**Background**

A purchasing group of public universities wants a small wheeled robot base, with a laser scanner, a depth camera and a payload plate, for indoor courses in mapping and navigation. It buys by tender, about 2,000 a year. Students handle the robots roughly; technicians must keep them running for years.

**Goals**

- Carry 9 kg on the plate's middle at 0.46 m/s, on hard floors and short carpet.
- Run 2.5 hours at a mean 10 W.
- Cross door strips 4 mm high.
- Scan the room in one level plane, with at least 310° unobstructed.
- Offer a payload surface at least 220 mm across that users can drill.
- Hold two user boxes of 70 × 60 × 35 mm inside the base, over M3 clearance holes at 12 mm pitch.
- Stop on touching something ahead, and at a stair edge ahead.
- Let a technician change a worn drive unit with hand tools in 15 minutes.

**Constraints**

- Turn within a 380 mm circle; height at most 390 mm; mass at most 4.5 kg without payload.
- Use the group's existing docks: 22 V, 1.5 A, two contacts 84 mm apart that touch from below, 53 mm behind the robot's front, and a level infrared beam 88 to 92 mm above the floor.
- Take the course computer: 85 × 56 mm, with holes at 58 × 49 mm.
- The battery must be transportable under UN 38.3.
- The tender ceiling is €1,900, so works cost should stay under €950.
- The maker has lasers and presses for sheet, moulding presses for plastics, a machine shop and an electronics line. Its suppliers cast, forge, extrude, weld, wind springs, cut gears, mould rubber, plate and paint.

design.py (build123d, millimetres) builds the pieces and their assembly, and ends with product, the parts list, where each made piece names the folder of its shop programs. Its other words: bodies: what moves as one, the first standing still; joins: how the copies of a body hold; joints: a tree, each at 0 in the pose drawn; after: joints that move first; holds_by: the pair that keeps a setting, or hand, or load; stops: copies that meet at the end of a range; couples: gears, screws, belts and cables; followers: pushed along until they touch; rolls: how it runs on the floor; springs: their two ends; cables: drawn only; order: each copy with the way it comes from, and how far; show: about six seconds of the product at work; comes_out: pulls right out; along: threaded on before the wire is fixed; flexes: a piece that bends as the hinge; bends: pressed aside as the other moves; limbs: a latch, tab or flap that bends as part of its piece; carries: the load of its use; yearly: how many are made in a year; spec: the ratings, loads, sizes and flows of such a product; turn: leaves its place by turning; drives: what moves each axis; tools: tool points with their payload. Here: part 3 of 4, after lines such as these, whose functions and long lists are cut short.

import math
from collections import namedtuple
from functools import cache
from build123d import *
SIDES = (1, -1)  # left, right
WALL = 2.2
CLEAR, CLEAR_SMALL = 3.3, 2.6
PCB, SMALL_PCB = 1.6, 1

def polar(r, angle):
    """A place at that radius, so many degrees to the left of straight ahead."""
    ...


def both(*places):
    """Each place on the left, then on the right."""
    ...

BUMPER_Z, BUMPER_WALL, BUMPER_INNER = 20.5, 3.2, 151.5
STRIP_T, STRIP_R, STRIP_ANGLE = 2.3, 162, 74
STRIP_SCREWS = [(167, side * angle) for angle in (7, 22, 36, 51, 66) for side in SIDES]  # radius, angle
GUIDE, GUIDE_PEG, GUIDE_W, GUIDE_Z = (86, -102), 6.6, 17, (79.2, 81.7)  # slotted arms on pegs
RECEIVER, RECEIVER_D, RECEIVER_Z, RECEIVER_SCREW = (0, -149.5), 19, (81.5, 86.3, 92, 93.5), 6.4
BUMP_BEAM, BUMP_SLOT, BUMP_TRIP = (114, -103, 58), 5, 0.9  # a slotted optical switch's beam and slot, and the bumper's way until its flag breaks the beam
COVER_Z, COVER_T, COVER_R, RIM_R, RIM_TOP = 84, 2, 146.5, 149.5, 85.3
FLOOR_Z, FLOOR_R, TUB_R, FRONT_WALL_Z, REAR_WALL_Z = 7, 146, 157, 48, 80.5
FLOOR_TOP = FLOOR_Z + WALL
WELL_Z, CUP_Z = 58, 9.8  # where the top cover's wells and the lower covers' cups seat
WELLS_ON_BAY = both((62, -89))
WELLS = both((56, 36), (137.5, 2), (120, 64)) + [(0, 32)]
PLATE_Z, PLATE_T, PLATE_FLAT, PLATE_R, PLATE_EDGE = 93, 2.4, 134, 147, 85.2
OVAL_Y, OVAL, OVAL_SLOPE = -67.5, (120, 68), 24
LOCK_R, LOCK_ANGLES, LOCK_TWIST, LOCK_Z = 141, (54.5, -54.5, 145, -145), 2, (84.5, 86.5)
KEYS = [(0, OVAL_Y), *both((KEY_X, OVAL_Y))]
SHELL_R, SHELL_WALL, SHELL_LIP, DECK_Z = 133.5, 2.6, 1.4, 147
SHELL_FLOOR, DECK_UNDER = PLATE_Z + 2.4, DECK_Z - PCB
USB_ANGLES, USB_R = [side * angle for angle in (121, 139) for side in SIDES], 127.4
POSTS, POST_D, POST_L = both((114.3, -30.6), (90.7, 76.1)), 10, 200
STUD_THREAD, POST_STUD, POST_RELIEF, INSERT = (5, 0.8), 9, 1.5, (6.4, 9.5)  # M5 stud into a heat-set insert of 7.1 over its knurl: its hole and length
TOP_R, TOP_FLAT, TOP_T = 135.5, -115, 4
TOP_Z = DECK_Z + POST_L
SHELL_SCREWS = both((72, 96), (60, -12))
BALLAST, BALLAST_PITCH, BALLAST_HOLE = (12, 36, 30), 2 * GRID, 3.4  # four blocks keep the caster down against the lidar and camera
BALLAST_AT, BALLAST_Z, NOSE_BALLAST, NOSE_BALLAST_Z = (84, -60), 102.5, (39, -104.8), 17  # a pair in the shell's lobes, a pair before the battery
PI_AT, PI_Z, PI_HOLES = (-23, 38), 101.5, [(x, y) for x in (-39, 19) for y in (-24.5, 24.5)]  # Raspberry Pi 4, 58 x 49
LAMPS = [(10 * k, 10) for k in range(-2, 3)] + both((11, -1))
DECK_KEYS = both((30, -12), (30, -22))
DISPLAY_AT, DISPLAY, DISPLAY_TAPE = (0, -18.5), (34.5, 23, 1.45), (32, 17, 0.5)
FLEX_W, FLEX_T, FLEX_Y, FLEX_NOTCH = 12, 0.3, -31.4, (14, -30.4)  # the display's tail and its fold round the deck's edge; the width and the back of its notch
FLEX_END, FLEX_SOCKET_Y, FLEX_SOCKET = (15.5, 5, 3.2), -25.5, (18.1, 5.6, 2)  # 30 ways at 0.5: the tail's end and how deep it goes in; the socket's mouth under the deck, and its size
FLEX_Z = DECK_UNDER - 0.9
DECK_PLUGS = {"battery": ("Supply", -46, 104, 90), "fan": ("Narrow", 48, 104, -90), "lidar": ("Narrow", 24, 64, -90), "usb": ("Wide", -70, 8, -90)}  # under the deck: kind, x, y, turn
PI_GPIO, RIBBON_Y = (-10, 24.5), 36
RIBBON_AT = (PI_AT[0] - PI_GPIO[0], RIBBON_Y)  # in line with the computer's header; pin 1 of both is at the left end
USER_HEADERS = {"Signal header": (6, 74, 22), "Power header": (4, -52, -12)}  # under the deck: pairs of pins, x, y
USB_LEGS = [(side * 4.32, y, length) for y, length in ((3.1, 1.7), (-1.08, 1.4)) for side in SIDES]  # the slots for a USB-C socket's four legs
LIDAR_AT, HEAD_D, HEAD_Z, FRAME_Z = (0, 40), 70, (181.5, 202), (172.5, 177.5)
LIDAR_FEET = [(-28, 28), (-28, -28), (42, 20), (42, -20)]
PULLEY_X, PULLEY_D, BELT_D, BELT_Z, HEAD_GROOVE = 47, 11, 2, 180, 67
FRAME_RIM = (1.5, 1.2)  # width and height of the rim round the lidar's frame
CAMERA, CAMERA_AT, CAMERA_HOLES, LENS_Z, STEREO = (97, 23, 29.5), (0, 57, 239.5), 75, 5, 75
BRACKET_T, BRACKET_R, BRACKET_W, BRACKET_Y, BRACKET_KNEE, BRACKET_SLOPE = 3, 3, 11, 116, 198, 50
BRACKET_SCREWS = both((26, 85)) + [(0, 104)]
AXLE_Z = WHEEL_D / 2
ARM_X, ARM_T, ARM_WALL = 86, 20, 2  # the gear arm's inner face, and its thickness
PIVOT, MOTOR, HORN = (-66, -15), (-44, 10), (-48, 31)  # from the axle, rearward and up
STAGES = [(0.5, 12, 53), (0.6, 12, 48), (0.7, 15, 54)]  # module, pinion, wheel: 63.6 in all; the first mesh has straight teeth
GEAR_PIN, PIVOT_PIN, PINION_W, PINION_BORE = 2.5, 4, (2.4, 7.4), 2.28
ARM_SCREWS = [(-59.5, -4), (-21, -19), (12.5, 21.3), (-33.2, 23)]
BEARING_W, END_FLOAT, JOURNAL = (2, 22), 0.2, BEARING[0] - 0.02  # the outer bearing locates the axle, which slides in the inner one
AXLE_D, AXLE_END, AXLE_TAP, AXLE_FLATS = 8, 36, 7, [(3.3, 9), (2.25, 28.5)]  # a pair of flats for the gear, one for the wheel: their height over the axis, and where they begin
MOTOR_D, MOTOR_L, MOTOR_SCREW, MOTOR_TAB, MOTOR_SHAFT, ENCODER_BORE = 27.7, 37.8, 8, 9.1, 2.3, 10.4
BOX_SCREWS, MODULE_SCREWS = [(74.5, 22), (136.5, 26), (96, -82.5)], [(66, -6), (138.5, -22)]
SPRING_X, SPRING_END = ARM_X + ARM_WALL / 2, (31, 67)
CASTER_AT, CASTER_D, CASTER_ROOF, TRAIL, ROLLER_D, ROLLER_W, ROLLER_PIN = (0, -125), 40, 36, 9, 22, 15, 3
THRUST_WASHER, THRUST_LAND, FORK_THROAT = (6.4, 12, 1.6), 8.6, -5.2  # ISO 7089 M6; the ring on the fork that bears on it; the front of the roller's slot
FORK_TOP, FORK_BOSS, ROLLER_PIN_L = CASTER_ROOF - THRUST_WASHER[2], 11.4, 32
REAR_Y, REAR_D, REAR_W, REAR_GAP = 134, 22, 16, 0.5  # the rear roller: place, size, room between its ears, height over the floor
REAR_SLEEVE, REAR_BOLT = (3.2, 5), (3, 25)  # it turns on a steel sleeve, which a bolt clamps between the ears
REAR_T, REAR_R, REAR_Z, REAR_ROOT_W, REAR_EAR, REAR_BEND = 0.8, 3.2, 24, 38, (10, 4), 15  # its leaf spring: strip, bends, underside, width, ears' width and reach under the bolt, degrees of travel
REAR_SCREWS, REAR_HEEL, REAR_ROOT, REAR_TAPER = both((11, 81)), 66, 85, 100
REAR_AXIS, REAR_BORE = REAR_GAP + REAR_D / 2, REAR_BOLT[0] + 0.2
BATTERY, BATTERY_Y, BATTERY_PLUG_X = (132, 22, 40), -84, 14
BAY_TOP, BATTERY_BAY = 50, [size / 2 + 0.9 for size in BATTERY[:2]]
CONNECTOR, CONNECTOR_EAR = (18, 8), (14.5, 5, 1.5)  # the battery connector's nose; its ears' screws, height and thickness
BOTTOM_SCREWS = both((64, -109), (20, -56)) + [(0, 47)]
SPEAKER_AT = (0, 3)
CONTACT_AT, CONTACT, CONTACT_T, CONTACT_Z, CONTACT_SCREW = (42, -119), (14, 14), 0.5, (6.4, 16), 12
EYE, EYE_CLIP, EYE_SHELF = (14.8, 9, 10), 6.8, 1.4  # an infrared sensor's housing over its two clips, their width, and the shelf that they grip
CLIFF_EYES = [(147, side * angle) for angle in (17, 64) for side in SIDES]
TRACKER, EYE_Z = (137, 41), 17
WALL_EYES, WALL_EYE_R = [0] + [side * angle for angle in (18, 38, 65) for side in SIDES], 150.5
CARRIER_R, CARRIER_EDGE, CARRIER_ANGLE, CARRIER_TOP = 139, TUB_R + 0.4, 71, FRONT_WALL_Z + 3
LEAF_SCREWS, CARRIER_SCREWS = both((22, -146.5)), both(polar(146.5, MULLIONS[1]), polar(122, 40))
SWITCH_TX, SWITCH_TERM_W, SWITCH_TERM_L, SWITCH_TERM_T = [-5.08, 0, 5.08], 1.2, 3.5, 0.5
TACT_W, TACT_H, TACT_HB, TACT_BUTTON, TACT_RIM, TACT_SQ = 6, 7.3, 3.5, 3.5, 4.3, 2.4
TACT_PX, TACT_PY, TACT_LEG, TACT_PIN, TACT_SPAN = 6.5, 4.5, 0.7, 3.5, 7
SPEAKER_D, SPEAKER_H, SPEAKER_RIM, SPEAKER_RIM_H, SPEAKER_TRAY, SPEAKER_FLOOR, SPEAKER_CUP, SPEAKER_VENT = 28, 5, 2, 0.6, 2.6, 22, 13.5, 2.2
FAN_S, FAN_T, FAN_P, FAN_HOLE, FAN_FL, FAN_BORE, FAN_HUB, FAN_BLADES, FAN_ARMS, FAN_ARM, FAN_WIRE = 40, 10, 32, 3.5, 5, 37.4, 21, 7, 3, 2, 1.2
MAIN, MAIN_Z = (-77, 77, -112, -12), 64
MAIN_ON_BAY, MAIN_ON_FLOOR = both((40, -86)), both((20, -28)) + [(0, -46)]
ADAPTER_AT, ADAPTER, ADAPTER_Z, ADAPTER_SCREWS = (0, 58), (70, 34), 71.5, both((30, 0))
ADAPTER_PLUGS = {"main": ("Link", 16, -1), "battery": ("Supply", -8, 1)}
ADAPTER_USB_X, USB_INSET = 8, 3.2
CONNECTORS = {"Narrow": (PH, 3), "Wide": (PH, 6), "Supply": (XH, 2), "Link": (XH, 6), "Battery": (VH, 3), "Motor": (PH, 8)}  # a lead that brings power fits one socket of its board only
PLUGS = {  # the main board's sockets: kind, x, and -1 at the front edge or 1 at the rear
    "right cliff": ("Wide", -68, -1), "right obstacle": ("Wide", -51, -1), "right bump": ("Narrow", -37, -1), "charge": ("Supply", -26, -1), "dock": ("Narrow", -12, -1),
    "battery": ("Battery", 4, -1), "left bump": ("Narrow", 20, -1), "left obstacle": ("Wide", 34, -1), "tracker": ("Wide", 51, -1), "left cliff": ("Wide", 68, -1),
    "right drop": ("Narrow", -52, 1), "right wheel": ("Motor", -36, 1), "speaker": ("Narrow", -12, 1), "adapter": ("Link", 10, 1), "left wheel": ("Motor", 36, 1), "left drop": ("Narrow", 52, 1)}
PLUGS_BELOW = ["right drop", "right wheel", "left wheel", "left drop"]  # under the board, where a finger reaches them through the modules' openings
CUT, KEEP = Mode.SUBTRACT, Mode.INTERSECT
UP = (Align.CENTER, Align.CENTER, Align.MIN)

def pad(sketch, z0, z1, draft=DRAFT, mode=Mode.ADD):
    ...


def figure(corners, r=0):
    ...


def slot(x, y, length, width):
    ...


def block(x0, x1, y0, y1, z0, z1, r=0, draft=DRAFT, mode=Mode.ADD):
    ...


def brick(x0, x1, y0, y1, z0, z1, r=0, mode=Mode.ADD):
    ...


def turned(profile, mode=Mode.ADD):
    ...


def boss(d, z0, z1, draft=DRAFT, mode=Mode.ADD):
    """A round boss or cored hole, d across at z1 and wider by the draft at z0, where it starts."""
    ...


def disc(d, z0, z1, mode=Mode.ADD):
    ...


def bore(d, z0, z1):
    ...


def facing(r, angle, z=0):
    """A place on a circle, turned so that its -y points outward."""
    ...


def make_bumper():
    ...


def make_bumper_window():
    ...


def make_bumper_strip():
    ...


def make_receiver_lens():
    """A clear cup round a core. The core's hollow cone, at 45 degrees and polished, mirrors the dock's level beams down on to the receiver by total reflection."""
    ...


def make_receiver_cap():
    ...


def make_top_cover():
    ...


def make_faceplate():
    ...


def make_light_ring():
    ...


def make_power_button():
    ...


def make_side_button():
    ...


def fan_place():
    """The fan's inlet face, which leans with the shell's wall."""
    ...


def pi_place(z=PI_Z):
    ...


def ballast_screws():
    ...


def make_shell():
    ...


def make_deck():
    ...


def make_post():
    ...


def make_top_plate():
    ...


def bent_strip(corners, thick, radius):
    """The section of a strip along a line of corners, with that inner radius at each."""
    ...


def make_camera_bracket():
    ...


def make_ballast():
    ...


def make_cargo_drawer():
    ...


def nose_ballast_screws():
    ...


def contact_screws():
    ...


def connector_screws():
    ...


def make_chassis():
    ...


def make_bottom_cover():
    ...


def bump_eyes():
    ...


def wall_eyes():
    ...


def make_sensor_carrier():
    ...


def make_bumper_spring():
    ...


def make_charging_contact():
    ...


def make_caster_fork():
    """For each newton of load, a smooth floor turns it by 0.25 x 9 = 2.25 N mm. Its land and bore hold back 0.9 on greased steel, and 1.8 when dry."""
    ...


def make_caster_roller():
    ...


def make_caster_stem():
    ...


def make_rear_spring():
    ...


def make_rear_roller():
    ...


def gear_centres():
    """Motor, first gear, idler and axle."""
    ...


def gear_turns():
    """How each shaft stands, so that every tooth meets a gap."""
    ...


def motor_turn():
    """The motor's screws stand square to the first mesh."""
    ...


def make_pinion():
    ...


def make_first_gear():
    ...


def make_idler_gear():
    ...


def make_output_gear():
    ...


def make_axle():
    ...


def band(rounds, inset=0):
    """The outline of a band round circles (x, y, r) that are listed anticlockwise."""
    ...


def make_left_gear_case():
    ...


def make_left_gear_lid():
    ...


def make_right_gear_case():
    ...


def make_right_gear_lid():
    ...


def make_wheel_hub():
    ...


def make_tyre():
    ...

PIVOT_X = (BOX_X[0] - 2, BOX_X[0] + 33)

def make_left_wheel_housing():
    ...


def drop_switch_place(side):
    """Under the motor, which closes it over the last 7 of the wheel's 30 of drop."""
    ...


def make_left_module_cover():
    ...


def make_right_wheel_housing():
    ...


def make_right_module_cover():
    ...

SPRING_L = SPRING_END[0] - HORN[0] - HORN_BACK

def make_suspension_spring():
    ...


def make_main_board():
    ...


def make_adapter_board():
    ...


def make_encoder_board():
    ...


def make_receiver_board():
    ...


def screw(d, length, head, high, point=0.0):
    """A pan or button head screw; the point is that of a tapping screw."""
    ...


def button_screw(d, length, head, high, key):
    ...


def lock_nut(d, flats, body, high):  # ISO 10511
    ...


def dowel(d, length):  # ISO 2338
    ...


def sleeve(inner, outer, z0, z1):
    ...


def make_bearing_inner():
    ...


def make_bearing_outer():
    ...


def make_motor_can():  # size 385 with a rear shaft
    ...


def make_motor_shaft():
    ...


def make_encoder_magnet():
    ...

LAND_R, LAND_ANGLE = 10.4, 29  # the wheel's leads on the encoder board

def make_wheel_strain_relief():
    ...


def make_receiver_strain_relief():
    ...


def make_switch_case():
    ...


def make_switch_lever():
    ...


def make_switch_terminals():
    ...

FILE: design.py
def make_tact_body():
    side, pin = TACT_W / 2, TACT_PX / 2
    leg = [(side - 0.3, 1), (side - 0.3, 1.3), (pin + 0.15, 1.3), (pin + 0.15, 0), (TACT_SPAN / 2, -1), (pin + 0.15, -2), (pin + 0.1, -TACT_PIN),
           (pin - 0.1, -TACT_PIN), (pin - 0.15, -2), (TACT_SPAN / 2 - 0.3, -1), (pin - 0.15, 0), (pin - 0.15, 1)]  # kinked, so that it holds in the board until it is soldered
    with BuildPart() as body:
        with Locations((0, 0, (TACT_HB - 0.4) / 2)):
            Box(TACT_W, TACT_W, TACT_HB - 0.4)
        with Locations((0, 0, TACT_HB - 0.2)):
            Box(TACT_W - 0.3, TACT_W - 0.3, 0.4)  # the steel cover
        with Locations(*[(s * 0.38 * TACT_W, t * 0.38 * TACT_W, TACT_HB + 0.1) for s in (-1, 1) for t in (-1, 1)]):
            Cylinder(0.07 * TACT_W, 0.2)  # the pegs that rivet it on
        with Locations((0, 0, TACT_HB)):
            Cylinder(TACT_BUTTON / 2 + 0.1, 2.6, mode=Mode.SUBTRACT)
        for y in (-TACT_PY / 2, TACT_PY / 2):
            with BuildSketch(Plane.XZ.offset(y)):
                with BuildLine():
                    Polyline(*leg, close=True)
                make_face()
                mirror(about=Plane.YZ)
            extrude(amount=TACT_LEG / 2, both=True)
    return body.part


def make_tact_button():
    with BuildPart() as button:
        with Locations((0, 0, TACT_HB - 0.8)):
            Cylinder(TACT_BUTTON / 2, TACT_RIM - TACT_HB + 0.8, align=(Align.CENTER, Align.CENTER, Align.MIN))
        chamfer(button.faces().sort_by(Axis.Z)[-1].edges(), 0.15)
        with Locations((0, 0, (TACT_RIM + TACT_H) / 2)):
            Box(TACT_SQ, TACT_SQ, TACT_H - TACT_RIM)  # a cap presses onto it
    return button.part


def make_deck_key():  # tactile switch 6 x 6 x 4.3, surface mount
    with BuildPart() as key:
        brick(-3, 3, -3, 3, 0, 3.4, r=0.4)
        disc(3.5, 3.4, 4.3)
        with GridLocations(7.4, 4.5, 2, 2):
            brick(-0.9, 0.9, -0.35, 0.35, 0, 0.4)
        with GridLocations(4.4, 4.4, 2, 2):
            disc(1, 3.4, 3.7)
    return key.part


def make_lamp():  # PLCC-2, 3.5 x 2.8
    with BuildPart() as lamp:
        brick(-1.75, 1.75, -1.4, 1.4, 0, 1.9)
        bore(2.3, 1.7, 1.9)
    return lamp.part


def make_display():  # 1.3 inch OLED on glass; its tail is bonded to the ledge at the front
    w, d, t = DISPLAY
    with BuildPart() as glass:
        brick(-w / 2, w / 2, -d / 2, d / 2, 0, t / 2)
        brick(-w / 2, w / 2, 4 - d / 2, d / 2, t / 2, t)
        brick(-15, 15, 6.2 - d / 2, d / 2 - 1.7, t - 0.1, t, mode=CUT)
    return glass.part


def make_display_tail():
    (wide, long, deep), ledge = FLEX_END, DECK_Z + DISPLAY_TAPE[2] + DISPLAY[2] / 2 + FLEX_T / 2
    end = FLEX_SOCKET_Y + deep
    with BuildPart() as tail:
        with BuildSketch(Plane.YZ):
            add(bent_strip([(DISPLAY_AT[1] - DISPLAY[1] / 2 + 2, ledge), (FLEX_Y, ledge), (FLEX_Y, FLEX_Z), (end, FLEX_Z)], FLEX_T, 1))
        extrude(amount=FLEX_W / 2, both=True)
        brick(-wide / 2, wide / 2, end - long, end, FLEX_Z - FLEX_T / 2, FLEX_Z + FLEX_T / 2)
    return tail.part


def make_display_tape():
    with BuildPart() as tape:
        Box(*DISPLAY_TAPE, align=UP)
    return tape.part


def make_display_socket():  # FPC, 30 ways at 0.5, with a flip lock
    (w, d, high), (wide, _, deep), y = FLEX_SOCKET, FLEX_END, FLEX_SOCKET_Y
    with BuildPart() as socket:
        brick(-w / 2, w / 2, y, y + d, DECK_UNDER - high, DECK_UNDER)
        brick(-wide / 2 - 0.05, wide / 2 + 0.05, y, y + deep, FLEX_Z - FLEX_T / 2, FLEX_Z + FLEX_T / 2, mode=CUT)
    return socket.part


def jst_socket(kind):
    family, ways = CONNECTORS[kind]
    w, roof = (ways - 1) * family.pitch / 2 + family.side, family.high - 0.8
    with BuildPart() as socket:
        brick(-w, w, -family.mouth, family.back, 0, family.high)
        brick(0.7 - w, w - 0.7, -family.mouth, 5.25 - family.mouth, 0.6, roof, mode=CUT)
        brick(-1, 1, -family.mouth, 3.75 - family.mouth, roof, family.high, mode=CUT)
    return socket.part


def jst_plug(kind):
    family, ways = CONNECTORS[kind]
    w, roof, collar = (ways - 1) * family.pitch / 2 + family.side - 0.68, family.high - 0.8, -family.mouth - 0.3
    with BuildPart() as plug:
        brick(-w, w, collar, 5.25 - family.mouth, 0.6, roof)
        brick(-w - 0.6, w + 0.6, -family.end, collar, 0.3, roof + 0.5)
        brick(-0.9, 0.9, collar, 3.45 - family.mouth, roof, roof + 0.5)
    return plug.part


def usb_c_shell(grow, y0, y1, mode=Mode.ADD):
    """USB Type-C: 8.25 x 2.4 at the plug, about the height of 1.63."""
    with BuildSketch(Plane.XZ.offset(-y0)) as section:
        with Locations((0, 1.63)):
            SlotOverall(8.25 + 2 * grow, 2.4 + 2 * grow)
    add(Solid.extrude(section.sketch.face(), (0, y1 - y0, 0)), mode=mode)


def make_usb_c_socket():
    with BuildPart() as socket:
        usb_c_shell(0.43, -3.7, 3.7)
        for x, y, length in USB_LEGS:  # their soldered ends show on the board's other face
            brick(x - 0.15, x + 0.15, y - length / 2 + 0.3, y + length / 2 - 0.3, -PCB - 0.3, 1.6)
        usb_c_shell(0, -3.7, 2.5, CUT)
    return socket.part


def make_usb_c_plug():
    with BuildPart() as plug:
        usb_c_shell(0, -4.2, 2.5)
        usb_c_shell(1.8, -19, -4.2)
        usb_c_shell(0.9, -22, -19)
    return plug.part


def make_usb_a_plug():  # USB Type-A, 12 x 4.5, into -x
    with BuildPart() as plug:
        brick(-9, 2, -6, 6, -2.25, 2.25)
        brick(2, 20, -7.5, 7.5, -3.7, 3.7, r=2)
    return plug.part


def make_lidar_adapter():
    with BuildPart() as adapter:
        brick(-9, 4, -6, 6, -2.25, 2.25)
        brick(4, 36, -8.5, 8.5, -2.25, -0.65, r=1)
        brick(12, 17, -2.5, 2.5, -0.65, 0.35)
        brick(27, 32, -8, 8, -0.65, 6.5)
    return adapter.part

PI_TOP, PI_USB_C, PI_USB_A = 1.4, (-31, -25.3), [(-1, 4.4), (-1, 12.9), (-19, 4.4), (-19, 12.9)]


def make_computer():  # Raspberry Pi 4 Model B
    with BuildPart() as pi:
        brick(-42.5, 42.5, -28, 28, 0, PI_TOP, r=3)
        with Locations(*PI_HOLES):
            bore(2.7, 0, PI_TOP)
        brick(24, 45, 9.8, 25.8, PI_TOP, PI_TOP + 13.5)
        with Locations((0, -1), (0, -19)):
            brick(27.5, 45, -7.2, 7.2, PI_TOP, PI_TOP + 16)
        with Locations(*[(0, y, PI_TOP + z) for y, z in PI_USB_A]):
            brick(36, 45, -6, 6, -2.25, 2.25, mode=CUT)
        with Locations((*PI_USB_C, PI_TOP)):
            usb_c_shell(0.45, -3.7, 3.7)
            usb_c_shell(0, -3.7, 2.5, CUT)
        with Locations((-16.5, -26), (-3, -26)):
            brick(-3.3, 3.3, -3.5, 3.5, PI_TOP, PI_TOP + 3)
        with Locations(PI_GPIO):
            brick(-25.4, 25.4, -2.5, 2.5, PI_TOP, PI_TOP + 2.5)
            brick(-24.4, 24.4, -1.6, 1.6, PI_TOP + 2.5, PI_TOP + 8.5)
        brick(-21, -6, -3, 12, PI_TOP, PI_TOP + 2.4)
        brick(-2.5, 7.5, -3, 12, PI_TOP, PI_TOP + 1)
        brick(-44.5, -29.5, -5.5, 5.5, -1.3, 0)  # memory card
    return pi.part


def make_heat_sink():
    with BuildPart() as sink:
        brick(-7, 7, -7, 7, 0, 7)
        with GridLocations(2.6, 0, 5, 1):
            brick(-0.8, 0.8, -7, 7, 1.5, 7, mode=CUT)
    return sink.part


def make_ribbon_header():  # 2 x 20 at 2.54 in a shroud; pin 1 is at -x, and the odd pins and the keyway at -y
    with BuildPart() as header:
        brick(-29.2, 29.2, -4.45, 4.45, 0, 9)
        brick(-28, 28, -3.2, 3.2, 2.5, 9, mode=CUT)
        brick(-2.05, 2.05, -4.45, -3.2, 2.5, 9, mode=CUT)
        brick(-24.4, 24.4, -1.6, 1.6, 2.5, 8.5)
    return header.part


def make_ribbon_plug():
    with BuildPart() as plug:
        brick(-26, 26, -3, 3, 2.5, 13)
        brick(-24.4, 24.4, -1.6, 1.6, 2.5, 8.5, mode=CUT)
        brick(-1.8, 1.8, -3.8, -3, 3, 9)
    return plug.part


def pin_header(pairs):  # two rows at 2.54
    with BuildPart() as header:
        brick(-2.54, 2.54, -1.27 * pairs, 1.27 * pairs, 0, 2.5)
        with GridLocations(2.54, 2.54, 2, pairs):
            brick(-0.32, 0.32, -0.32, 0.32, 2.5, 8.5)
    return header.part


def make_fan_frame():
    with BuildPart() as frame:
        with BuildSketch(Plane.XY, Plane.XY.offset(FAN_T - FAN_FL)):
            RectangleRounded(FAN_S, FAN_S, (FAN_S - FAN_P) * 0.42)
        extrude(amount=FAN_FL)
        with Locations((0, 0, FAN_T / 2)):
            Cylinder(FAN_S / 2 - 0.2, FAN_T)
            Cylinder(FAN_BORE / 2, FAN_T, mode=Mode.SUBTRACT)
        with Locations((0, 0, FAN_ARM / 2)):
            Cylinder(FAN_HUB / 2, FAN_ARM)  # motor's base, with the circuit board inside
        reach = (FAN_BORE + 1 - FAN_HUB) / 2 + 1
        for k in range(FAN_ARMS):
            with Locations(Location((0, 0, 0), (0, 0, 360 / FAN_ARMS * k - 90)) * Location((FAN_HUB / 2 - 1 + reach / 2, 0, FAN_ARM / 2))):
                Box(reach, 2 * FAN_WIRE + 1.4, FAN_ARM)
        with Locations(*[(x, y, FAN_T / 2) for x in (-FAN_P / 2, FAN_P / 2) for y in (-FAN_P / 2, FAN_P / 2)]):
            Cylinder(FAN_HOLE / 2, FAN_T, mode=Mode.SUBTRACT)
        with Locations((0, -FAN_HUB / 2 + 1 - FAN_S / 2, FAN_WIRE / 2)):
            Box(2 * FAN_WIRE + 0.1, FAN_S, FAN_WIRE + 0.1, mode=Mode.SUBTRACT)  # the leads' channel, out through the flange
    return frame.part


def make_fan_rotor():
    low, high = FAN_ARM + 0.4, FAN_T - 0.5
    tall, tip = high - low - 0.8, FAN_BORE / 2 - 0.012 * FAN_S - 0.1
    with BuildPart() as blade:
        for r, lean in ((FAN_HUB / 2 - 0.6, 48), (tip + 2, 28)):
            c, s = math.cos(math.radians(lean)), math.sin(math.radians(lean))
            half = tall / s / 2 * 0.94
            with BuildSketch(Plane((r, 0, (low + high) / 2), (0, c, s), (1, 0, 0))):
                with BuildLine():
                    ThreePointArc((-half, 0), (0, half * 0.14 + 0.5 + FAN_S / 150), (half, 0))
                    ThreePointArc((half, 0), (0, half * 0.14), (-half, 0))
                make_face()
        loft()
        with Locations((0, 0, (low + high) / 2)):
            Cylinder(tip, high - low, mode=Mode.INTERSECT)
    with BuildPart() as rotor:
        with Locations((0, 0, (low + high) / 2)):
            Cylinder(FAN_HUB / 2, high - low)
        fillet(rotor.edges().group_by(Axis.Z)[-1], FAN_HUB * 0.04)
        for k in range(FAN_BLADES):
            add(blade.part.rotate(Axis.Z, 360 / FAN_BLADES * k))
    return rotor.part


def make_speaker_basket():
    a, b, g = SPEAKER_D / 2 - SPEAKER_RIM - 0.8, SPEAKER_FLOOR / 2, -SPEAKER_RIM_H
    with BuildPart() as basket:
        with BuildSketch(Plane.XZ):  # 0.5 mm sheet, pressed to a tray with a flat rim
            with BuildLine():
                Polyline((0, -SPEAKER_TRAY), (b, -SPEAKER_TRAY), (a, g), (SPEAKER_D / 2, g), (SPEAKER_D / 2, g - 0.5), (a + 0.5, g - 0.5), (b + 0.4, -SPEAKER_TRAY - 0.5), (0, -SPEAKER_TRAY - 0.5), close=True)
            make_face()
        revolve(axis=Axis.Z)
        with PolarLocations((SPEAKER_CUP + SPEAKER_FLOOR) / 4, 6):
            Cylinder(SPEAKER_VENT / 2, 100, mode=Mode.SUBTRACT)
        with Locations((0, 0, -SPEAKER_H)):
            Cylinder(SPEAKER_CUP / 2, SPEAKER_H - SPEAKER_TRAY, align=(Align.CENTER, Align.CENTER, Align.MIN))  # the magnet in its cup
        fillet(basket.edges().group_by(Axis.Z)[0], 0.5)
    return basket.part


def make_speaker_cone():
    a, g, c = SPEAKER_D / 2 - SPEAKER_RIM, -SPEAKER_RIM_H, SPEAKER_CUP * 0.36
    roll, low = 0.07 * SPEAKER_D, -SPEAKER_TRAY + 0.6
    with BuildPart() as cone:
        with BuildSketch(Plane.XZ):  # rim, roll, cone and dome: one curve drawn twice, 0.25 mm apart
            with BuildLine():
                for up in (0, 0.25):
                    Line((a - 0.02, g + up), (a - 0.8, g + up))
                    ThreePointArc((a - 0.8, g + up), (a - 0.8 - roll / 2, g + up + 0.1 * roll), (a - 0.8 - roll, g + up))
                    Line((a - 0.8 - roll, g + up), (c, low + up))
                    ThreePointArc((c, low + up), (c / 2, low + up + 0.19 * c), (0, low + up + 0.25 * c))
                Line((a - 0.02, g), (a - 0.02, g + 0.25))
                Line((0, low + 0.25 * c), (0, low + 0.25 * c + 0.25))
            make_face()
        revolve(axis=Axis.Z)
    return cone.part


def make_speaker_gasket():
    with BuildPart() as gasket:
        Cylinder(SPEAKER_D / 2, SPEAKER_RIM_H, align=(Align.CENTER, Align.CENTER, Align.MAX))
        Cylinder(SPEAKER_D / 2 - SPEAKER_RIM, SPEAKER_RIM_H, align=(Align.CENTER, Align.CENTER, Align.MAX), mode=Mode.SUBTRACT)
    return gasket.part


def make_speaker_terminals():
    wide = (SPEAKER_FLOOR - SPEAKER_CUP) / 2 - 0.6
    with BuildPart() as terminals:
        with Locations((0, -(SPEAKER_FLOOR + SPEAKER_CUP) / 4, -SPEAKER_TRAY - 0.5)):
            Box(SPEAKER_CUP * 0.38, wide, 0.6, align=(Align.CENTER, Align.CENTER, Align.MAX))
        with Locations((-SPEAKER_CUP * 0.1, -(SPEAKER_FLOOR + SPEAKER_CUP) / 4, -SPEAKER_TRAY - 1.1), (SPEAKER_CUP * 0.1, -(SPEAKER_FLOOR + SPEAKER_CUP) / 4, -SPEAKER_TRAY - 1.1)):
            Cylinder(min(wide, SPEAKER_CUP * 0.2) * 0.4, 0.2, align=(Align.CENTER, Align.CENTER, Align.MAX))  # solder
    return terminals.part


def make_battery():  # four 18650 cells in a case
    with BuildPart() as pack:
        Box(*BATTERY, align=UP)
        fillet(pack.edges().filter_by(Axis.X), 4)
    return pack.part


def make_battery_connector():
    with BuildPart() as connector:
        (w, d), (x, z, t) = CONNECTOR, CONNECTOR_EAR
        brick(-w / 2, w / 2, -d / 2, d / 2, -WALL, 0.3)
        brick(-10.5, 10.5, -5.5, 5.5, 0.3, z + t)
        pad(slot(0, 0, 2 * x + 6, 6), z, z + t, 0)
        with Locations(*both((x, 0))):
            bore(CLEAR_SMALL, z, z + t)
        with GridLocations(5, 0, 3, 1):
            brick(-1.2, 1.2, -2, 2, FLOOR_Z + BATTERY[2] - BAY_TOP, -2.2)
    return connector.part


def eye_housing(deep, high):
    """An infrared sensor's housing; two clips at its ends snap through the shelf."""
    x, barb = EYE[0] / 2, -EYE_SHELF - 0.2
    with BuildPart() as housing:
        Box(2 * x - 3.6, deep, high, align=UP)
        with BuildSketch(Plane.XZ):
            add(figure([(x - 2, high), (x - 2, high - 1.4), (x - 1, high - 1.4), (x - 1, barb - 1.2), (x - 0.1, barb - 1.2), (x + 0.6, barb), (x, barb), (x, high)]))
            mirror(about=Plane.YZ)
        extrude(amount=EYE_CLIP / 2, both=True)
    return housing.part


def infrared_eye(lenses, ahead=False):
    """Emitter and receiver in one housing that looks down, or ahead."""
    deep, high = EYE[:0:-1] if ahead else EYE[1:]
    with BuildPart() as eye:
        add(eye_housing(deep, high))
        with Locations(Location((0, -deep / 2, high / 2), (-90, 0, 0)) if ahead else Location()), GridLocations(5.6, 0, lenses, 1):
            turned([(0, 0.6), (1.1, 0.9, 1.6, 2), (2, 2), (2.3, 0), (0, 0)], CUT)
    return eye.part


def make_bump_sensor():
    """Emitter and receiver face each other across a slot, which the flag passes without touching."""
    with BuildPart() as sensor:
        add(eye_housing(*EYE[1:]))
        brick(-BUMP_SLOT / 2, BUMP_SLOT / 2, -EYE[1], EYE[1], 1.8, EYE[2], mode=CUT)
        with Locations((0, 0, BUMP_BEAM[2] - CARRIER_TOP)):
            Box(BUMP_SLOT + 1, 0.5, 2, mode=CUT)
    return sensor.part


def make_lidar_frame():
    z0, z1 = FRAME_Z
    with BuildPart() as frame:
        with BuildSketch(Plane.XY.offset(z0)) as outline:
            (x, y), (u, v) = LIDAR_FEET[0], LIDAR_FEET[2]
            with BuildLine():
                ThreePointArc((x - 2.5, y + 2.5), (-38, 0), (x - 2.5, -y - 2.5))
                ThreePointArc((x - 2.5, -y - 2.5), (6, -36.5), (u + 10, 3.5 - v))
                ThreePointArc((u + 10, 3.5 - v), (62, 0), (u + 10, v - 3.5))
                ThreePointArc((u + 10, v - 3.5), (6, 36.5), (x - 2.5, y + 2.5))
            make_face()
        extrude(amount=z1 - z0)
        with BuildSketch(Plane.XY.offset(z1)):
            add(outline.sketch_local)
            offset(amount=-FRAME_RIM[0])
        extrude(amount=-FRAME_RIM[1], mode=CUT)
        disc(48, z0 - 4.5, z0)
        bore(40.1, z0 - 2, z1)
        with Locations((PULLEY_X, 0)):
            bore(7, z0, z1)
        with Locations(*LIDAR_FEET):
            disc(4.6, DECK_Z, z0)
            bore(2.5, DECK_Z, DECK_Z + 6)
        with Locations((PULLEY_X - 5, 13), (PULLEY_X - 5, -13)):
            disc(4, z1 - FRAME_RIM[1], z1 + 0.6)
        with Locations(*at(LIDAR_FEET, z1 - FRAME_RIM[1])):  # the heads of the screws that hold its feet
            add(screw(2.5, 2, 4.4, 1.8))
    return frame.part


def make_lidar_board():
    z = FRAME_Z[0] - 4.5
    with BuildPart() as underside:
        brick(-24, 28, -28, 28, z - 1.4, z, r=3)
        brick(-8, 10, -26, -20, z - 6.4, z - 1.4)
        brick(-16, 2, 10, 16, z - 6.4, z - 1.4)
    return underside.part


def make_lidar_head():
    (z0, z1), r, groove = HEAD_Z, HEAD_D / 2, HEAD_GROOVE / 2
    with BuildPart() as head:
        turned([(0, FRAME_Z[0] - 1.95), (20, FRAME_Z[0] - 1.95), (20, FRAME_Z[1] + 0.5), (r - 0.5, FRAME_Z[1] + 0.5), (r - 0.5, BELT_Z - 1.2), (groove, BELT_Z - 1.2), (groove, BELT_Z + 1.2), (r, z0),
                (r, z1 - 1), (r - 0.3, z1 - 0.3, r - 1, z1), (16, z1), (15.5, z1 - 0.5), (15, z1), (0, z1)])
        with Locations(*[polar(28.5, angle) for angle in (10, 146, -81)]):  # sunk screws
            bore(5, z1 - 3, z1)
            disc(3.8, z1 - 3, z1 - 1.6)
        for angle, d in ((158, 13), (208, 8)):  # lens and laser
            with Locations(facing(r, angle, 193) * Rot(90, 0, 0)):
                bore(d, -6, 2)
    return head.part


def make_lidar_motor():
    with BuildPart() as motor:
        turned([(0, FRAME_Z[0] - 19.5), (15, FRAME_Z[0] - 19.5), (16, FRAME_Z[0] - 18.5), (16, FRAME_Z[0]), (1.03, FRAME_Z[0]), (1.03, FRAME_Z[0] - 6), (0, FRAME_Z[0] - 6)])
    return motor.part


def make_lidar_pulley():
    r = PULLEY_D / 2
    with BuildPart() as pulley:
        turned([(0, FRAME_Z[0] - 5.95), (1, FRAME_Z[0] - 5.95), (1, BELT_Z - 2), (r + 1.6, BELT_Z - 2), (r + 1.6, BELT_Z - 1.2), (r, BELT_Z - 1.2), (r, BELT_Z + 1.2), (r + 1.6, BELT_Z + 1.2),
                (r + 1.6, BELT_Z + 2.2), (4.5, BELT_Z + 2.2), (4.5, BELT_Z + 1), (2, BELT_Z + 1), (2, BELT_Z + 2.2), (0, BELT_Z + 2.2)])
    return pulley.part


def make_lidar_belt():
    path = band([(0, 0, (HEAD_GROOVE + BELT_D) / 2), (PULLEY_X, 0, (PULLEY_D + BELT_D) / 2)]).wire().moved(Pos(0, 0, BELT_Z))
    with BuildPart() as belt:
        with BuildSketch(Plane(path @ 0, z_dir=path % 0)):
            Circle(BELT_D / 2)
        sweep(path=path)
    return belt.part


# The camera is drawn about the middle of its face: x to the left, y up, z forward.
LENSES, PROJECTOR, CAMERA_PLUG = [(-STEREO / 2, LENS_Z), (0, LENS_Z), (STEREO / 2, LENS_Z)], (5.5, 30, -2.5, 11.5), (13, -9)


def make_camera_case():
    w, d, h = CAMERA[0] / 2, CAMERA[1], CAMERA[2] / 2
    with BuildPart() as case:
        brick(-w, w, -h, h, -15, 0, r=4.5)
        block(1 - w, w - 1, 4 - h, h - 1, -15, -d, r=3.5, draft=12)
        with GridLocations(4.5, 0, 14, 1):  # cooling fins
            brick(-1.2, 1.2, -h, h, -d, -17, mode=CUT)
        brick(1.2 - w, w - 1.2, 1.2 - h, h - 1.2, -1.2, 0, r=3.3, mode=CUT)
        brick(*PROJECTOR, -4, 0, mode=CUT)
        with Locations(*both((CAMERA_HOLES / 2, 0))):
            bore(4, -d, 7 - d)
        with Locations(Location((0, -h, -11), (-90, 0, 0))):  # 1/4-20 tripod thread
            bore(6.35, 0, 6)
        brick(CAMERA_PLUG[0] - 4.1, CAMERA_PLUG[0] + 4.1, -h, 6.5 - h, CAMERA_PLUG[1] - 1.2, CAMERA_PLUG[1] + 1.2, mode=CUT)
    return case.part


def make_camera_glass():
    w, h = CAMERA[0] / 2 - 1.2, CAMERA[2] / 2 - 1.2
    with BuildPart() as glass:
        brick(-w, w, -h, h, -1.2, 0, r=3.3)
        brick(*PROJECTOR, -1.2, 0, mode=CUT)
        with Locations(*LENSES):
            bore(7, -1.2, 0)
    return glass.part


def make_camera_lens():
    with BuildPart() as lens:
        turned([(0, -1.2), (2.8, -1.2), (2.8, -0.3), (1.8, -0.3), (1.3, -0.8), (0, -0.6)])
    return lens.part


def make_camera_projector():
    x0, x1, y0, y1 = PROJECTOR
    with BuildPart() as projector:
        brick(x0, x1, y0, y1, -4, -0.4)
        block(x0 + 0.6, x1 - 0.6, y0 + 0.6, y1 - 0.6, -0.4, -3.4, draft=35, mode=CUT)
        with Locations((x0 + 11, LENS_Z + 1)), GridLocations(5.5, 0, 3, 1):
            brick(-1.8, 1.8, -2, 2, -3.4, -2.2)
    return projector.part


def make_camera_plug():  # USB Type-C, angled
    (x, z), y = CAMERA_PLUG, -CAMERA[2] / 2
    with BuildPart() as plug:
        brick(x - 4.1, x + 4.1, y - 0.5, y + 6.5, z - 1.2, z + 1.2)
        brick(x - 16, x + 7.5, y - 10.5, y - 0.5, z - 3.3, z + 3.3, r=1.5)
        with Locations(Location((x - 16, y - 5.5, z), (0, -90, 0))):
            boss(4.6, 0, 5, 6)
    return plug.part


TIE_Z, LEAD_X, LEAD_D = 195, -7.4, 3.5


def make_cable_tie():
    y, w, t = BRACKET_Y + BRACKET_T / 2, BRACKET_W / 2, BRACKET_T / 2
    rounds = [(LEAD_X, y, LEAD_D / 2 + 1.1), (w - 0.1, y - t + 0.1, 1.15), (w - 0.1, y + t - 0.1, 1.15)]
    with BuildPart() as tie:
        pad(band(rounds), TIE_Z - 1.3, TIE_Z + 1.3, 0)
        brick(w + 0.5, w + 4.5, y - 2.2, y + 2.2, TIE_Z - 2, TIE_Z + 2)
        brick(-w, w, y - t, y + t, TIE_Z - 2, TIE_Z + 2, mode=CUT)
        with Locations((LEAD_X, y)):
            bore(LEAD_D + 0.2, TIE_Z - 2, TIE_Z + 2)
    return tie.part


# Places

def at(places, z, down=False):
    """Upright places at one height; turned over, a screw points upward."""
    return [Location((x, y, z), (0, 180 * down, 0)) for x, y in places]


def on_arm(side, point=(0, 0), w=0, turn=0):
    """A place on a gear arm: from the axle, so far outboard of the arm's inner face."""
    arm = Plane((side * ARM_X, 0, AXLE_Z), (0, side, 0), (side, 0, 0)).location
    return arm * Location((side * point[0], point[1], w), (0, 0, turn if side > 0 else 180 - turn))


def on_arms(point=(0, 0), w=0, turn=0):
    return [on_arm(side, point, w, turn) for side in SIDES]


def edge_socket(kind, x, y, z, edge, below=False):
    return Location((x, y - edge * CONNECTORS[kind][0].mouth, z), (0, 0, 90 + 90 * edge)) * (OVER if below else Pos(0, 0, PCB))


def spot(place, x=0, y=0, z=0):
    return tuple((place * Pos(x, y, z)).position)


OVER = Rot(0, 180, 0)
CENTRES, TURNS = gear_centres(), gear_turns()
MOTORS = on_arms(MOTOR, 0, motor_turn())
ENCODERS = [motor * Pos(0, 0, -MOTOR_L) * Rot(0, 180, 90 - 90 * side) for motor, side in zip(MOTORS, SIDES)]
SOCKETS = {("main", name): (kind, edge_socket(kind, x, MAIN[2 + (edge > 0)], MAIN_Z, edge, name in PLUGS_BELOW)) for name, (kind, x, edge) in PLUGS.items()}
SOCKETS |= {("adapter", name): (kind, edge_socket(kind, x, ADAPTER_AT[1] + edge * ADAPTER[1] / 2, ADAPTER_Z, edge)) for name, (kind, x, edge) in ADAPTER_PLUGS.items()}
SOCKETS |= {("deck", name): (kind, Location((x, y, DECK_UNDER), (0, 0, turn)) * OVER) for name, (kind, x, y, turn) in DECK_PLUGS.items()}
SOCKETS_OF = {kind: [key for key in SOCKETS if SOCKETS[key][0] == kind] for kind in CONNECTORS}
SEATS = {kind: [SOCKETS[key][1] for key in keys] for kind, keys in SOCKETS_OF.items()}
HEADERS = {name: Pos(x, y, DECK_UNDER) * OVER for name, (_, x, y) in USER_HEADERS.items()}
ADAPTER_USB = Location((ADAPTER_USB_X, ADAPTER_AT[1] + ADAPTER[1] / 2 - USB_INSET, ADAPTER_Z + PCB), (0, 0, 180))
PI_POWER, PI_RIBBON = pi_place() * Pos(*PI_USB_C, PI_TOP), pi_place() * Pos(*PI_GPIO, PI_TOP)
PI_PORTS = [pi_place() * Pos(45, y, PI_TOP + z) for y, z in PI_USB_A]
DECK_RIBBON = Pos(*RIBBON_AT, DECK_UNDER) * OVER
FAN_CORNERS = [fan_place() * Pos(side * FAN_P / 2, v * FAN_P / 2) for v in SIDES for side in SIDES]
LIDAR, CAMERA_FACE = Pos(*LIDAR_AT), Plane(CAMERA_AT, (1, 0, 0), (0, -1, 0)).location
SPEAKER, FAN = Pos(*SPEAKER_AT, FLOOR_TOP + 1) * OVER, fan_place() * Pos(0, 0, FAN_T) * OVER * Rot(0, 0, -90)  # the fan blows inward, along the heat sink's fins
ROLLER = Location((CASTER_AT[0], CASTER_AT[1] + TRAIL, ROLLER_D / 2), (0, 90, 0))
REAR_ROLLER = Location((0, REAR_Y, REAR_AXIS), (0, 90, 0))
SWITCHES = [drop_switch_place(side) for side in SIDES]
SPRING_FROM = SPRING_END[0] - SPRING_L

if __name__ == "__main__":
    long_screw, short_screw, fine_screw = screw(2.9, 9.5, 5.5, 2.4, 2.3), screw(2.2, 6.5, 4.2, 1.8, 1.75), screw(2.2, 9.5, 4.2, 1.8, 1.75)
    nut = lock_nut(3, 5.5, 2.4, 4)

    def placed(places, piece):
        return [place * piece for place in places]

    assembly = Compound(children=[
        Location() * make_chassis(),  # Chassis-1
        Location() * make_top_cover(),  # Top cover-1
        Location() * make_bottom_cover(),  # Bottom cover-1
        Location() * make_faceplate(),  # Faceplate-1
        Location() * make_cargo_drawer(),  # Cargo drawer-1
        Location() * make_sensor_carrier(),  # Sensor carrier-1
        *placed(at(WELLS_ON_BAY + WELLS, WELL_Z + 2) + at(both(GUIDE), COVER_Z), long_screw),  # Top cover screw
        *placed(at(BOTTOM_SCREWS, CUP_Z - 2, True), long_screw),  # Bottom cover screw
        *placed(at([polar(LOCK_R, angle) for angle in LOCK_ANGLES], LOCK_Z[1]), long_screw),  # Lock screw
        *placed(at(LEAF_SCREWS + CARRIER_SCREWS, CARRIER_TOP), long_screw),  # Carrier screw
        Pos(0, OVAL_Y) * make_light_ring(),  # Light ring-1
        Pos(*KEYS[0]) * make_power_button(),  # Power button-1
        *placed(at(KEYS[1:], 0), make_side_button()),  # Side button
        *placed(at(KEYS, MAIN_Z + PCB), make_tact_body()),  # Button switch
        *placed(at(KEYS, MAIN_Z + PCB), make_tact_button()),  # Button plunger
        Location() * make_bumper(),  # Bumper-1
        Location() * make_bumper_window(),  # Bumper window-1
        Location() * make_bumper_strip(),  # Bumper strip-1
        Location() * make_bumper_spring(),  # Bumper spring-1
        *placed(at([polar(r, angle) for r, angle in STRIP_SCREWS], BUMPER_Z - STRIP_T, True), fine_screw),  # Strip screw
        Pos(*RECEIVER, RECEIVER_Z[1]) * make_receiver_lens(),  # Receiver lens-1
        Pos(*RECEIVER, RECEIVER_Z[2]) * make_receiver_cap(),  # Receiver cap-1
        Pos(*RECEIVER, RECEIVER_Z[0] - SMALL_PCB) * make_receiver_board(),  # Receiver board-1
        Pos(*RECEIVER, RECEIVER_Z[0] - SMALL_PCB) * make_receiver_strain_relief(),  # Receiver strain relief-1
        *placed(at(both((RECEIVER_SCREW, RECEIVER[1])), RECEIVER_Z[0] - SMALL_PCB, True), short_screw),  # Receiver screw
        *placed(SWITCHES, make_switch_case()),  # Lever switch
        *placed(SWITCHES, make_switch_lever()),  # Switch lever
        *placed(SWITCHES, make_switch_terminals()),  # Switch terminals
        *placed([Pos(0, 0, CARRIER_TOP) * place for place in bump_eyes()], make_bump_sensor()),  # Bump sensor
        *placed([facing(r, angle, EYE_Z) for r, angle in CLIFF_EYES], infrared_eye(2)),  # Cliff sensor
        *placed([Pos(0, 0, CARRIER_TOP) * place for place in wall_eyes()], infrared_eye(2, True)),  # Obstacle sensor
        facing(*TRACKER, EYE_Z) * infrared_eye(1),  # Floor tracker-1
        SPEAKER * make_speaker_basket(),  # Speaker basket-1
        SPEAKER * make_speaker_cone(),  # Speaker cone-1
        SPEAKER * make_speaker_gasket(),  # Speaker gasket-1
        SPEAKER * make_speaker_terminals(),  # Speaker terminals-1
        Pos(0, BATTERY_Y, FLOOR_Z) * make_battery(),  # Battery-1
        Pos(BATTERY_PLUG_X, BATTERY_Y, BAY_TOP) * make_battery_connector(),  # Battery connector-1
        *placed(at(connector_screws(), BAY_TOP + sum(CONNECTOR_EAR[1:])), short_screw),  # Connector screw
        *placed(at(both(CONTACT_AT), 0), make_charging_contact()),  # Charging contact
        *placed(at(contact_screws(), CONTACT_Z[1] + CONTACT_T), short_screw),  # Contact screw
        Pos(*CASTER_AT) * make_caster_fork(),  # Caster fork-1
        Pos(*CASTER_AT) * make_caster_stem(),  # Caster stem-1
        Pos(*CASTER_AT, FORK_TOP) * sleeve(*THRUST_WASHER[:2], 0, THRUST_WASHER[2]),  # Thrust washer-1
        ROLLER * make_caster_roller(),  # Caster roller-1
        ROLLER * Pos(0, 0, -ROLLER_PIN_L / 2) * dowel(ROLLER_PIN, ROLLER_PIN_L),  # Roller pin-1
        Location() * make_rear_spring(),  # Rear spring-1
        REAR_ROLLER * make_rear_roller(),  # Rear roller-1
        REAR_ROLLER * Pos(0, 0, -REAR_W / 2) * sleeve(*REAR_SLEEVE, 0, REAR_W),  # Rear sleeve-1
        REAR_ROLLER * Pos(0, 0, REAR_W / 2 + REAR_T) * button_screw(*REAR_BOLT, 5.7, 1.65, 2),  # Rear bolt-1
        REAR_ROLLER * Pos(0, 0, -REAR_W / 2 - REAR_T) * OVER * nut,  # Rear nut-1
        *placed(at(REAR_SCREWS, REAR_Z + REAR_T), long_screw),  # Rear screw
        Location() * make_left_wheel_housing(),  # Left wheel housing-1
        Location() * make_right_wheel_housing(),  # Right wheel housing-1
        Location() * make_left_module_cover(),  # Left module cover-1
        Location() * make_right_module_cover(),  # Right module cover-1
        *placed(at(both(*BOX_SCREWS), CUP_Z - 2, True), long_screw),  # Housing screw
        *placed(at(both(*MODULE_SCREWS), CUP_Z - 2, True), long_screw),  # Module screw
        *placed(on_arms(PIVOT, PIVOT_X[0] - ARM_X), dowel(PIVOT_PIN, PIVOT_X[1] - PIVOT_X[0])),  # Pivot pin
        *placed([Location((side * SPRING_X, SPRING_FROM, SPRING_END[1]), (-90, 0, 0)) for side in SIDES], make_suspension_spring()),  # Suspension spring
        on_arm(1) * make_left_gear_case(),  # Left gear case-1
        on_arm(-1, turn=180) * make_right_gear_case(),  # Right gear case-1
        on_arm(1) * make_left_gear_lid(),  # Left gear lid-1
        on_arm(-1, turn=180) * make_right_gear_lid(),  # Right gear lid-1
        *placed([place * OVER for point in ARM_SCREWS for place in on_arms(point)], fine_screw),  # Gear case screw
        *placed(MOTORS, make_motor_can()),  # Wheel motor
        *placed(on_arms(MOTOR), make_motor_shaft()),  # Motor shaft
        *placed([motor * Pos(x, y, ARM_WALL) for x, y in both((MOTOR_SCREW, 0)) for motor in MOTORS], screw(2.5, 5, 5, 2.1)),  # Motor screw
        *placed(ENCODERS, make_encoder_board()),  # Encoder board
        *placed(ENCODERS, make_wheel_strain_relief()),  # Wheel strain relief
        *placed(on_arms(MOTOR), make_encoder_magnet()),  # Encoder magnet
        *placed(on_arms(MOTOR, 0, TURNS[0]), make_pinion()),  # Pinion
        *placed(on_arms(CENTRES[1], 0, TURNS[1]), make_first_gear()),  # First gear
        *placed(on_arms(CENTRES[2], 0, TURNS[2]), make_idler_gear()),  # Idler gear
        *placed(on_arms(), make_output_gear()),  # Output gear
        *placed(on_arms(CENTRES[1], 1) + on_arms(CENTRES[2], 1), dowel(GEAR_PIN, ARM_T)),  # Gear pin
        *placed(on_arms(), make_axle()),  # Axle
        *placed([place for w in BEARING_W for place in on_arms(w=w)], make_bearing_inner()),  # Bearing inner ring
        *placed([place for w in BEARING_W for place in on_arms(w=w)], make_bearing_outer()),  # Bearing outer ring
        *placed(on_arms(), make_wheel_hub()),  # Wheel hub
        *placed(on_arms(), make_tyre()),  # Tyre
        *placed(on_arms(w=AXLE_END + 2.2), button_screw(3, 8, 5.7, 1.65, 2)),  # Wheel screw
        Pos(0, 0, MAIN_Z) * make_main_board(),  # Main board-1
        *placed(at(MAIN_ON_BAY + MAIN_ON_FLOOR, MAIN_Z + PCB), long_screw),  # Main board screw
        Pos(*ADAPTER_AT, ADAPTER_Z) * make_adapter_board(),  # Adapter board-1
        *placed([Pos(*ADAPTER_AT) * place for place in at(ADAPTER_SCREWS, ADAPTER_Z, True)], long_screw),  # Adapter screw
        *placed(SEATS["Narrow"], jst_socket("Narrow")),  # Narrow socket
        *placed(SEATS["Narrow"], jst_plug("Narrow")),  # Narrow plug
        *placed(SEATS["Wide"], jst_socket("Wide")),  # Wide socket
        *placed(SEATS["Wide"], jst_plug("Wide")),  # Wide plug
        *placed(SEATS["Motor"], jst_socket("Motor")),  # Motor socket
        *placed(SEATS["Motor"], jst_plug("Motor")),  # Motor plug
        *placed(SEATS["Supply"], jst_socket("Supply")),  # Supply socket
        *placed(SEATS["Supply"], jst_plug("Supply")),  # Supply plug
        *placed(SEATS["Link"], jst_socket("Link")),  # Link socket
        *placed(SEATS["Link"], jst_plug("Link")),  # Link plug
        *placed(SEATS["Battery"], jst_socket("Battery")),  # Battery socket
        *placed(SEATS["Battery"], jst_plug("Battery")),  # Battery plug
        *placed([facing(USB_R, angle, DECK_UNDER) * OVER for angle in USB_ANGLES] + [ADAPTER_USB], make_usb_c_socket()),  # USB C socket
        *placed([ADAPTER_USB, PI_POWER], make_usb_c_plug()),  # USB C plug

        *placed(PI_PORTS[:2], make_usb_a_plug()),  # USB A plug
        Location() * make_shell(),  # Shell-1
        *placed(at(SHELL_SCREWS, PLATE_Z - PLATE_T, True), long_screw),  # Shell screw
        *placed(at(POSTS, DECK_UNDER), sleeve(STUD_THREAD[0], INSERT[0], -INSERT[1], 0)),  # Post insert
        *placed(at(both(BALLAST_AT), BALLAST_Z) + [place * Rot(0, 0, 90) for place in at(both(NOSE_BALLAST), NOSE_BALLAST_Z)], make_ballast()),  # Ballast
        *placed(at(ballast_screws(), BALLAST_Z + BALLAST[2]) + at(nose_ballast_screws(), NOSE_BALLAST_Z + BALLAST[2]), screw(2.9, 38, 5.5, 2.4, 2.3)),  # Ballast screw
        pi_place() * make_computer(),  # Computer-1
        pi_place() * Pos(-13.5, 4.5, PI_TOP + 2.4) * make_heat_sink(),  # Heat sink-1
        *placed([pi_place() * place for place in at(PI_HOLES, PI_TOP)], short_screw),  # Computer screw
        PI_PORTS[2] * make_lidar_adapter(),  # Lidar adapter-1
        DECK_RIBBON * make_ribbon_header(),  # Ribbon header-1
        *placed([PI_RIBBON, DECK_RIBBON], make_ribbon_plug()),  # Ribbon plug
        HEADERS["Signal header"] * pin_header(USER_HEADERS["Signal header"][0]),  # Signal header-1
        HEADERS["Power header"] * pin_header(USER_HEADERS["Power header"][0]),  # Power header-1
        FAN * make_fan_frame(),  # Fan frame-1
        FAN * make_fan_rotor(),  # Fan rotor-1
        *placed([corner * Pos(0, 0, -SHELL_WALL) * OVER for corner in FAN_CORNERS], button_screw(3, 18, 5.7, 1.65, 2)),  # Fan screw
        *placed([corner * Pos(0, 0, FAN_T) for corner in FAN_CORNERS], nut),  # Fan nut
        Pos(0, 0, DECK_UNDER) * make_deck(),  # Deck-1
        Pos(*DISPLAY_AT, DECK_Z) * make_display_tape(),  # Display tape-1
        Pos(*DISPLAY_AT, DECK_Z + DISPLAY_TAPE[2]) * make_display(),  # Display-1
        Location() * make_display_tail(),  # Display tail-1
        Location() * make_display_socket(),  # Display socket-1
        *placed(at(LAMPS, DECK_Z), make_lamp()),  # Status lamp
        *placed(at(DECK_KEYS, DECK_Z), make_deck_key()),  # Deck key
        LIDAR * make_lidar_frame(),  # Lidar frame-1
        LIDAR * make_lidar_board(),  # Lidar board-1
        LIDAR * make_lidar_head(),  # Lidar head-1
        LIDAR * Pos(PULLEY_X, 0) * make_lidar_motor(),  # Lidar motor-1
        LIDAR * Pos(PULLEY_X, 0) * make_lidar_pulley(),  # Lidar pulley-1
        LIDAR * make_lidar_belt(),  # Lidar belt-1
        *placed([LIDAR * place for place in at(LIDAR_FEET, DECK_UNDER, True)], screw(2.5, 6, 5, 2.1)),  # Lidar screw
        Location() * make_camera_bracket(),  # Camera bracket-1
        *placed(at(BRACKET_SCREWS, DECK_Z + BRACKET_T), button_screw(3, 10, 5.7, 1.65, 2)),  # Bracket screw
        *placed(at(BRACKET_SCREWS, DECK_UNDER, True), nut),  # Bracket nut
        CAMERA_FACE * make_camera_case(),  # Camera case-1
        CAMERA_FACE * make_camera_glass(),  # Camera glass-1
        *placed([CAMERA_FACE * place for place in at(LENSES, 0)], make_camera_lens()),  # Camera lens
        CAMERA_FACE * make_camera_projector(),  # Camera projector-1
        CAMERA_FACE * make_camera_plug(),  # Camera plug-1
        *placed([CAMERA_FACE * place for place in at(both((CAMERA_HOLES / 2, 0)), -CAMERA[1] - BRACKET_T, True)], button_screw(4, 8, 7.6, 2.2, 2.5)),  # Camera screw
        Location() * make_cable_tie(),  # Cable tie-1
        *placed(at(POSTS, DECK_Z), make_post()),  # Post
        Pos(0, 0, TOP_Z) * make_top_plate(),  # Top plate-1
        *placed(at(POSTS, TOP_Z + TOP_T), button_screw(4, 12, 7.6, 2.2, 2.5)),  # Plate screw
    ])


# The product

HANDS = [(1, "left", "Left", 1), (-1, "right", "Right", 2)]  # side, its two names, and the number of its copies
ABOVE, BELOW, AHEAD, BEHIND = [0, 0, 1], [0, 0, -1], [0, -1, 0], [0, 1, 0]
BLACK, GLOSS = "#161616 plastic", "#080808 plastic"
RATIO = math.prod(wheel / pinion for _, pinion, wheel in STAGES)


def made(name, material, finish, **more):
    return {name: {"folder": name.lower().replace(" ", "_"), "material": material, "finish": finish, **more}}


def bought(what, *names, **more):
    return {name: {"bought": what, **more} for name in names}


def unit(what, name, finish, grams, material="plastic", **more):
    return bought(what, name, finish=finish, grams=grams, material=material, **more)


def tapped(d, pitch, *holes):
    return [{"male": False, "d": d, "pitch": pitch, "from": a, "to": b} for a, b in holes]


def some(name, first, last=None, step=1):
    """Copies 1 to first, or first to last."""
    return [f"{name}-{k}" for k in (range(first, last + 1, step) if last else range(1, first + 1))]


def plug_copy(half, key):
    kind = SOCKETS[key][0]
    return f"{kind} {half}-{SOCKETS_OF[kind].index(key) + 1}"


def way_of(place, x=0, y=0, z=0):
    return [round(v, 4) for v in Vector(spot(place, x, y, z)) - place.position]


def put(copies, way=None, travel=30, **more):
    return {"put": [copies] if isinstance(copies, str) else copies, **({"from": way, "travel": travel} if way else {}), **more}


def sockets_on(name, way):
    """The sockets on one face of a board."""
    return put([plug_copy("socket", key) for key, (_, place) in SOCKETS.items() if key[0] == name and way_of(place, z=1) == way], way, 10)


def plug_in(*key):
    return put(plug_copy("plug", key), way_of(SOCKETS[key][1], y=-1), 6)


def plugs_into(name, but=()):
    return [plug_in(*key) for key in SOCKETS if key[0] == name and key[1] not in but]


def lead(d, finish, corners, start="frame", fixed=1):
    """A cable along corners, each rounded to over three diameters; its first points move with the body named."""
    points = [Vector(c) for c in corners]
    ways = [(b - a).normalized() for a, b in zip(points, points[1:])]
    through = [(points[0], ways[0])]
    for corner, a, b in zip(points[1:], ways, ways[1:]):
        back = 3.25 * d * math.tan(math.radians(a.get_angle(b)) / 2)
        through += [(corner - a * back, a), (corner + b * back, b)]
    through.append((points[-1], ways[-1]))
    through = [p for p, q in zip(through, through[1:] + [None]) if not q or (q[0] - p[0]).dot(p[1]) > 0.6 or p is through[0]]
    return {"d": d, "finish": finish, "through": [[start if k < fixed else "frame", [round(v, 2) for v in p], [round(v, 3) for v in way]] for k, (p, way) in enumerate(through)]}


def wires(d, colour, route, *moving):
    """A live wire and its black return side by side; route gives the corners for 1 and for -1."""
    return [lead(d, f"{finish} rubber", route(u), *moving) for u, finish in ((1, colour), (-1, "black"))]


def out_of(board_name, name, run, across=0):
    """The end of a plug, so many pitches from its middle, and the corner so far in front of it."""
    kind, place = SOCKETS[board_name, name]
    family = CONNECTORS[kind][0]
    return [spot(place, across * family.pitch, -family.end - ahead, family.high / 2) for ahead in (0, run)]


def down_on(place, top, high):
    return [(*place, high), (*place, top)]


def side_cables(side, hand):
    """The leads of one half of the base."""
    flip = lambda *corners: [(side * x, y, z) for x, y, z in corners]
    eye_top, wall_top, arch = EYE_Z + EYE[2], CARRIER_TOP + EYE[1], CARRIER_TOP + EYE[1] + 7
    front, rear = [polar(r, side * angle) for r, angle in CLIFF_EYES[::2]]
    cliff, other = out_of("main", f"{hand} cliff", 6.6, -1.5 * side), out_of("main", f"{hand} cliff", 6.1, -0.5 * side)
    obstacle, drop = out_of("main", f"{hand} obstacle", 8), drop_switch_place(side).position
    tower = BUMP_BEAM[0] - BUMP_SLOT / 2 - 1.5
    angles = [0] * (side < 0) + [side * angle for angle in WALL_EYES[1::2]]
    terminal = lambda u: SWITCH_TX[u > 0]

    def to_wheel(u):  # with a loop that lets the module come right out before it is unplugged
        land = spot(on_arm(side, MOTOR, -MOTOR_L - SMALL_PCB, motor_turn() + 90 + LAND_ANGLE * u) * Pos(LAND_R, 0))
        return [land] + flip((29 + 1.6 * u, *land[1:]), (29 + 1.6 * u, -22, 36), (31 + 2 * u, 21, 38)) + out_of("main", f"{hand} wheel", 31, 3 * side * u)[::-1]  # each motor wire forks into the two outer contacts on its side

    def to_bump(u):  # supply, signal and ground, for 1, 0 and -1
        z = BUMP_BEAM[2] - 2 - 1.5 * side * u
        return (out_of("main", f"{hand} bump", 7 + 1.5 * side * u, -u) + [(*polar(142.6, side * angle), z) for angle in (24, 33, 44)]
                + flip((97, -85, z), (tower, -85, z), (tower, BUMP_BEAM[1] + EYE[1] / 2, z)))

    return [
        lead(1.8, "red rubber", cliff + [(*cliff[1][:2], 35)] + down_on(front, eye_top, 35)),
        lead(1.8, "orange rubber", other + [(*other[1][:2], 39)] + flip((100, -86, 39), (122, -80, 39)) + down_on(rear, eye_top, 39)),
        lead(2, "blue rubber", obstacle + down_on(polar(WALL_EYE_R, side * WALL_EYES[1]), wall_top, obstacle[0][2])),
        *[lead(1.8, "blue rubber", down_on(polar(WALL_EYE_R, a + 1.6 * side), wall_top, arch)[::-1] + down_on(polar(WALL_EYE_R, b - 1.6 * side), wall_top, arch)) for a, b in zip(angles, angles[1:])],
        *wires(1, "red", to_bump), lead(1, "yellow rubber", to_bump(0)),
        *wires(1.3, "red", to_wheel, f"{hand} arm", 2), lead(1.8, "grey rubber", to_wheel(0), f"{hand} arm", 2),
        *wires(1.1, "white", lambda u: flip((65.4, drop.Y + terminal(u), 8.6), (50 + u, drop.Y + terminal(u), 8.6), (50 + u, -29, 10), (50 + u, -20, 21), (52 + 2 * u, 21, 22))
               + out_of("main", f"{hand} drop", 31, side * u)[::-1]),
    ]
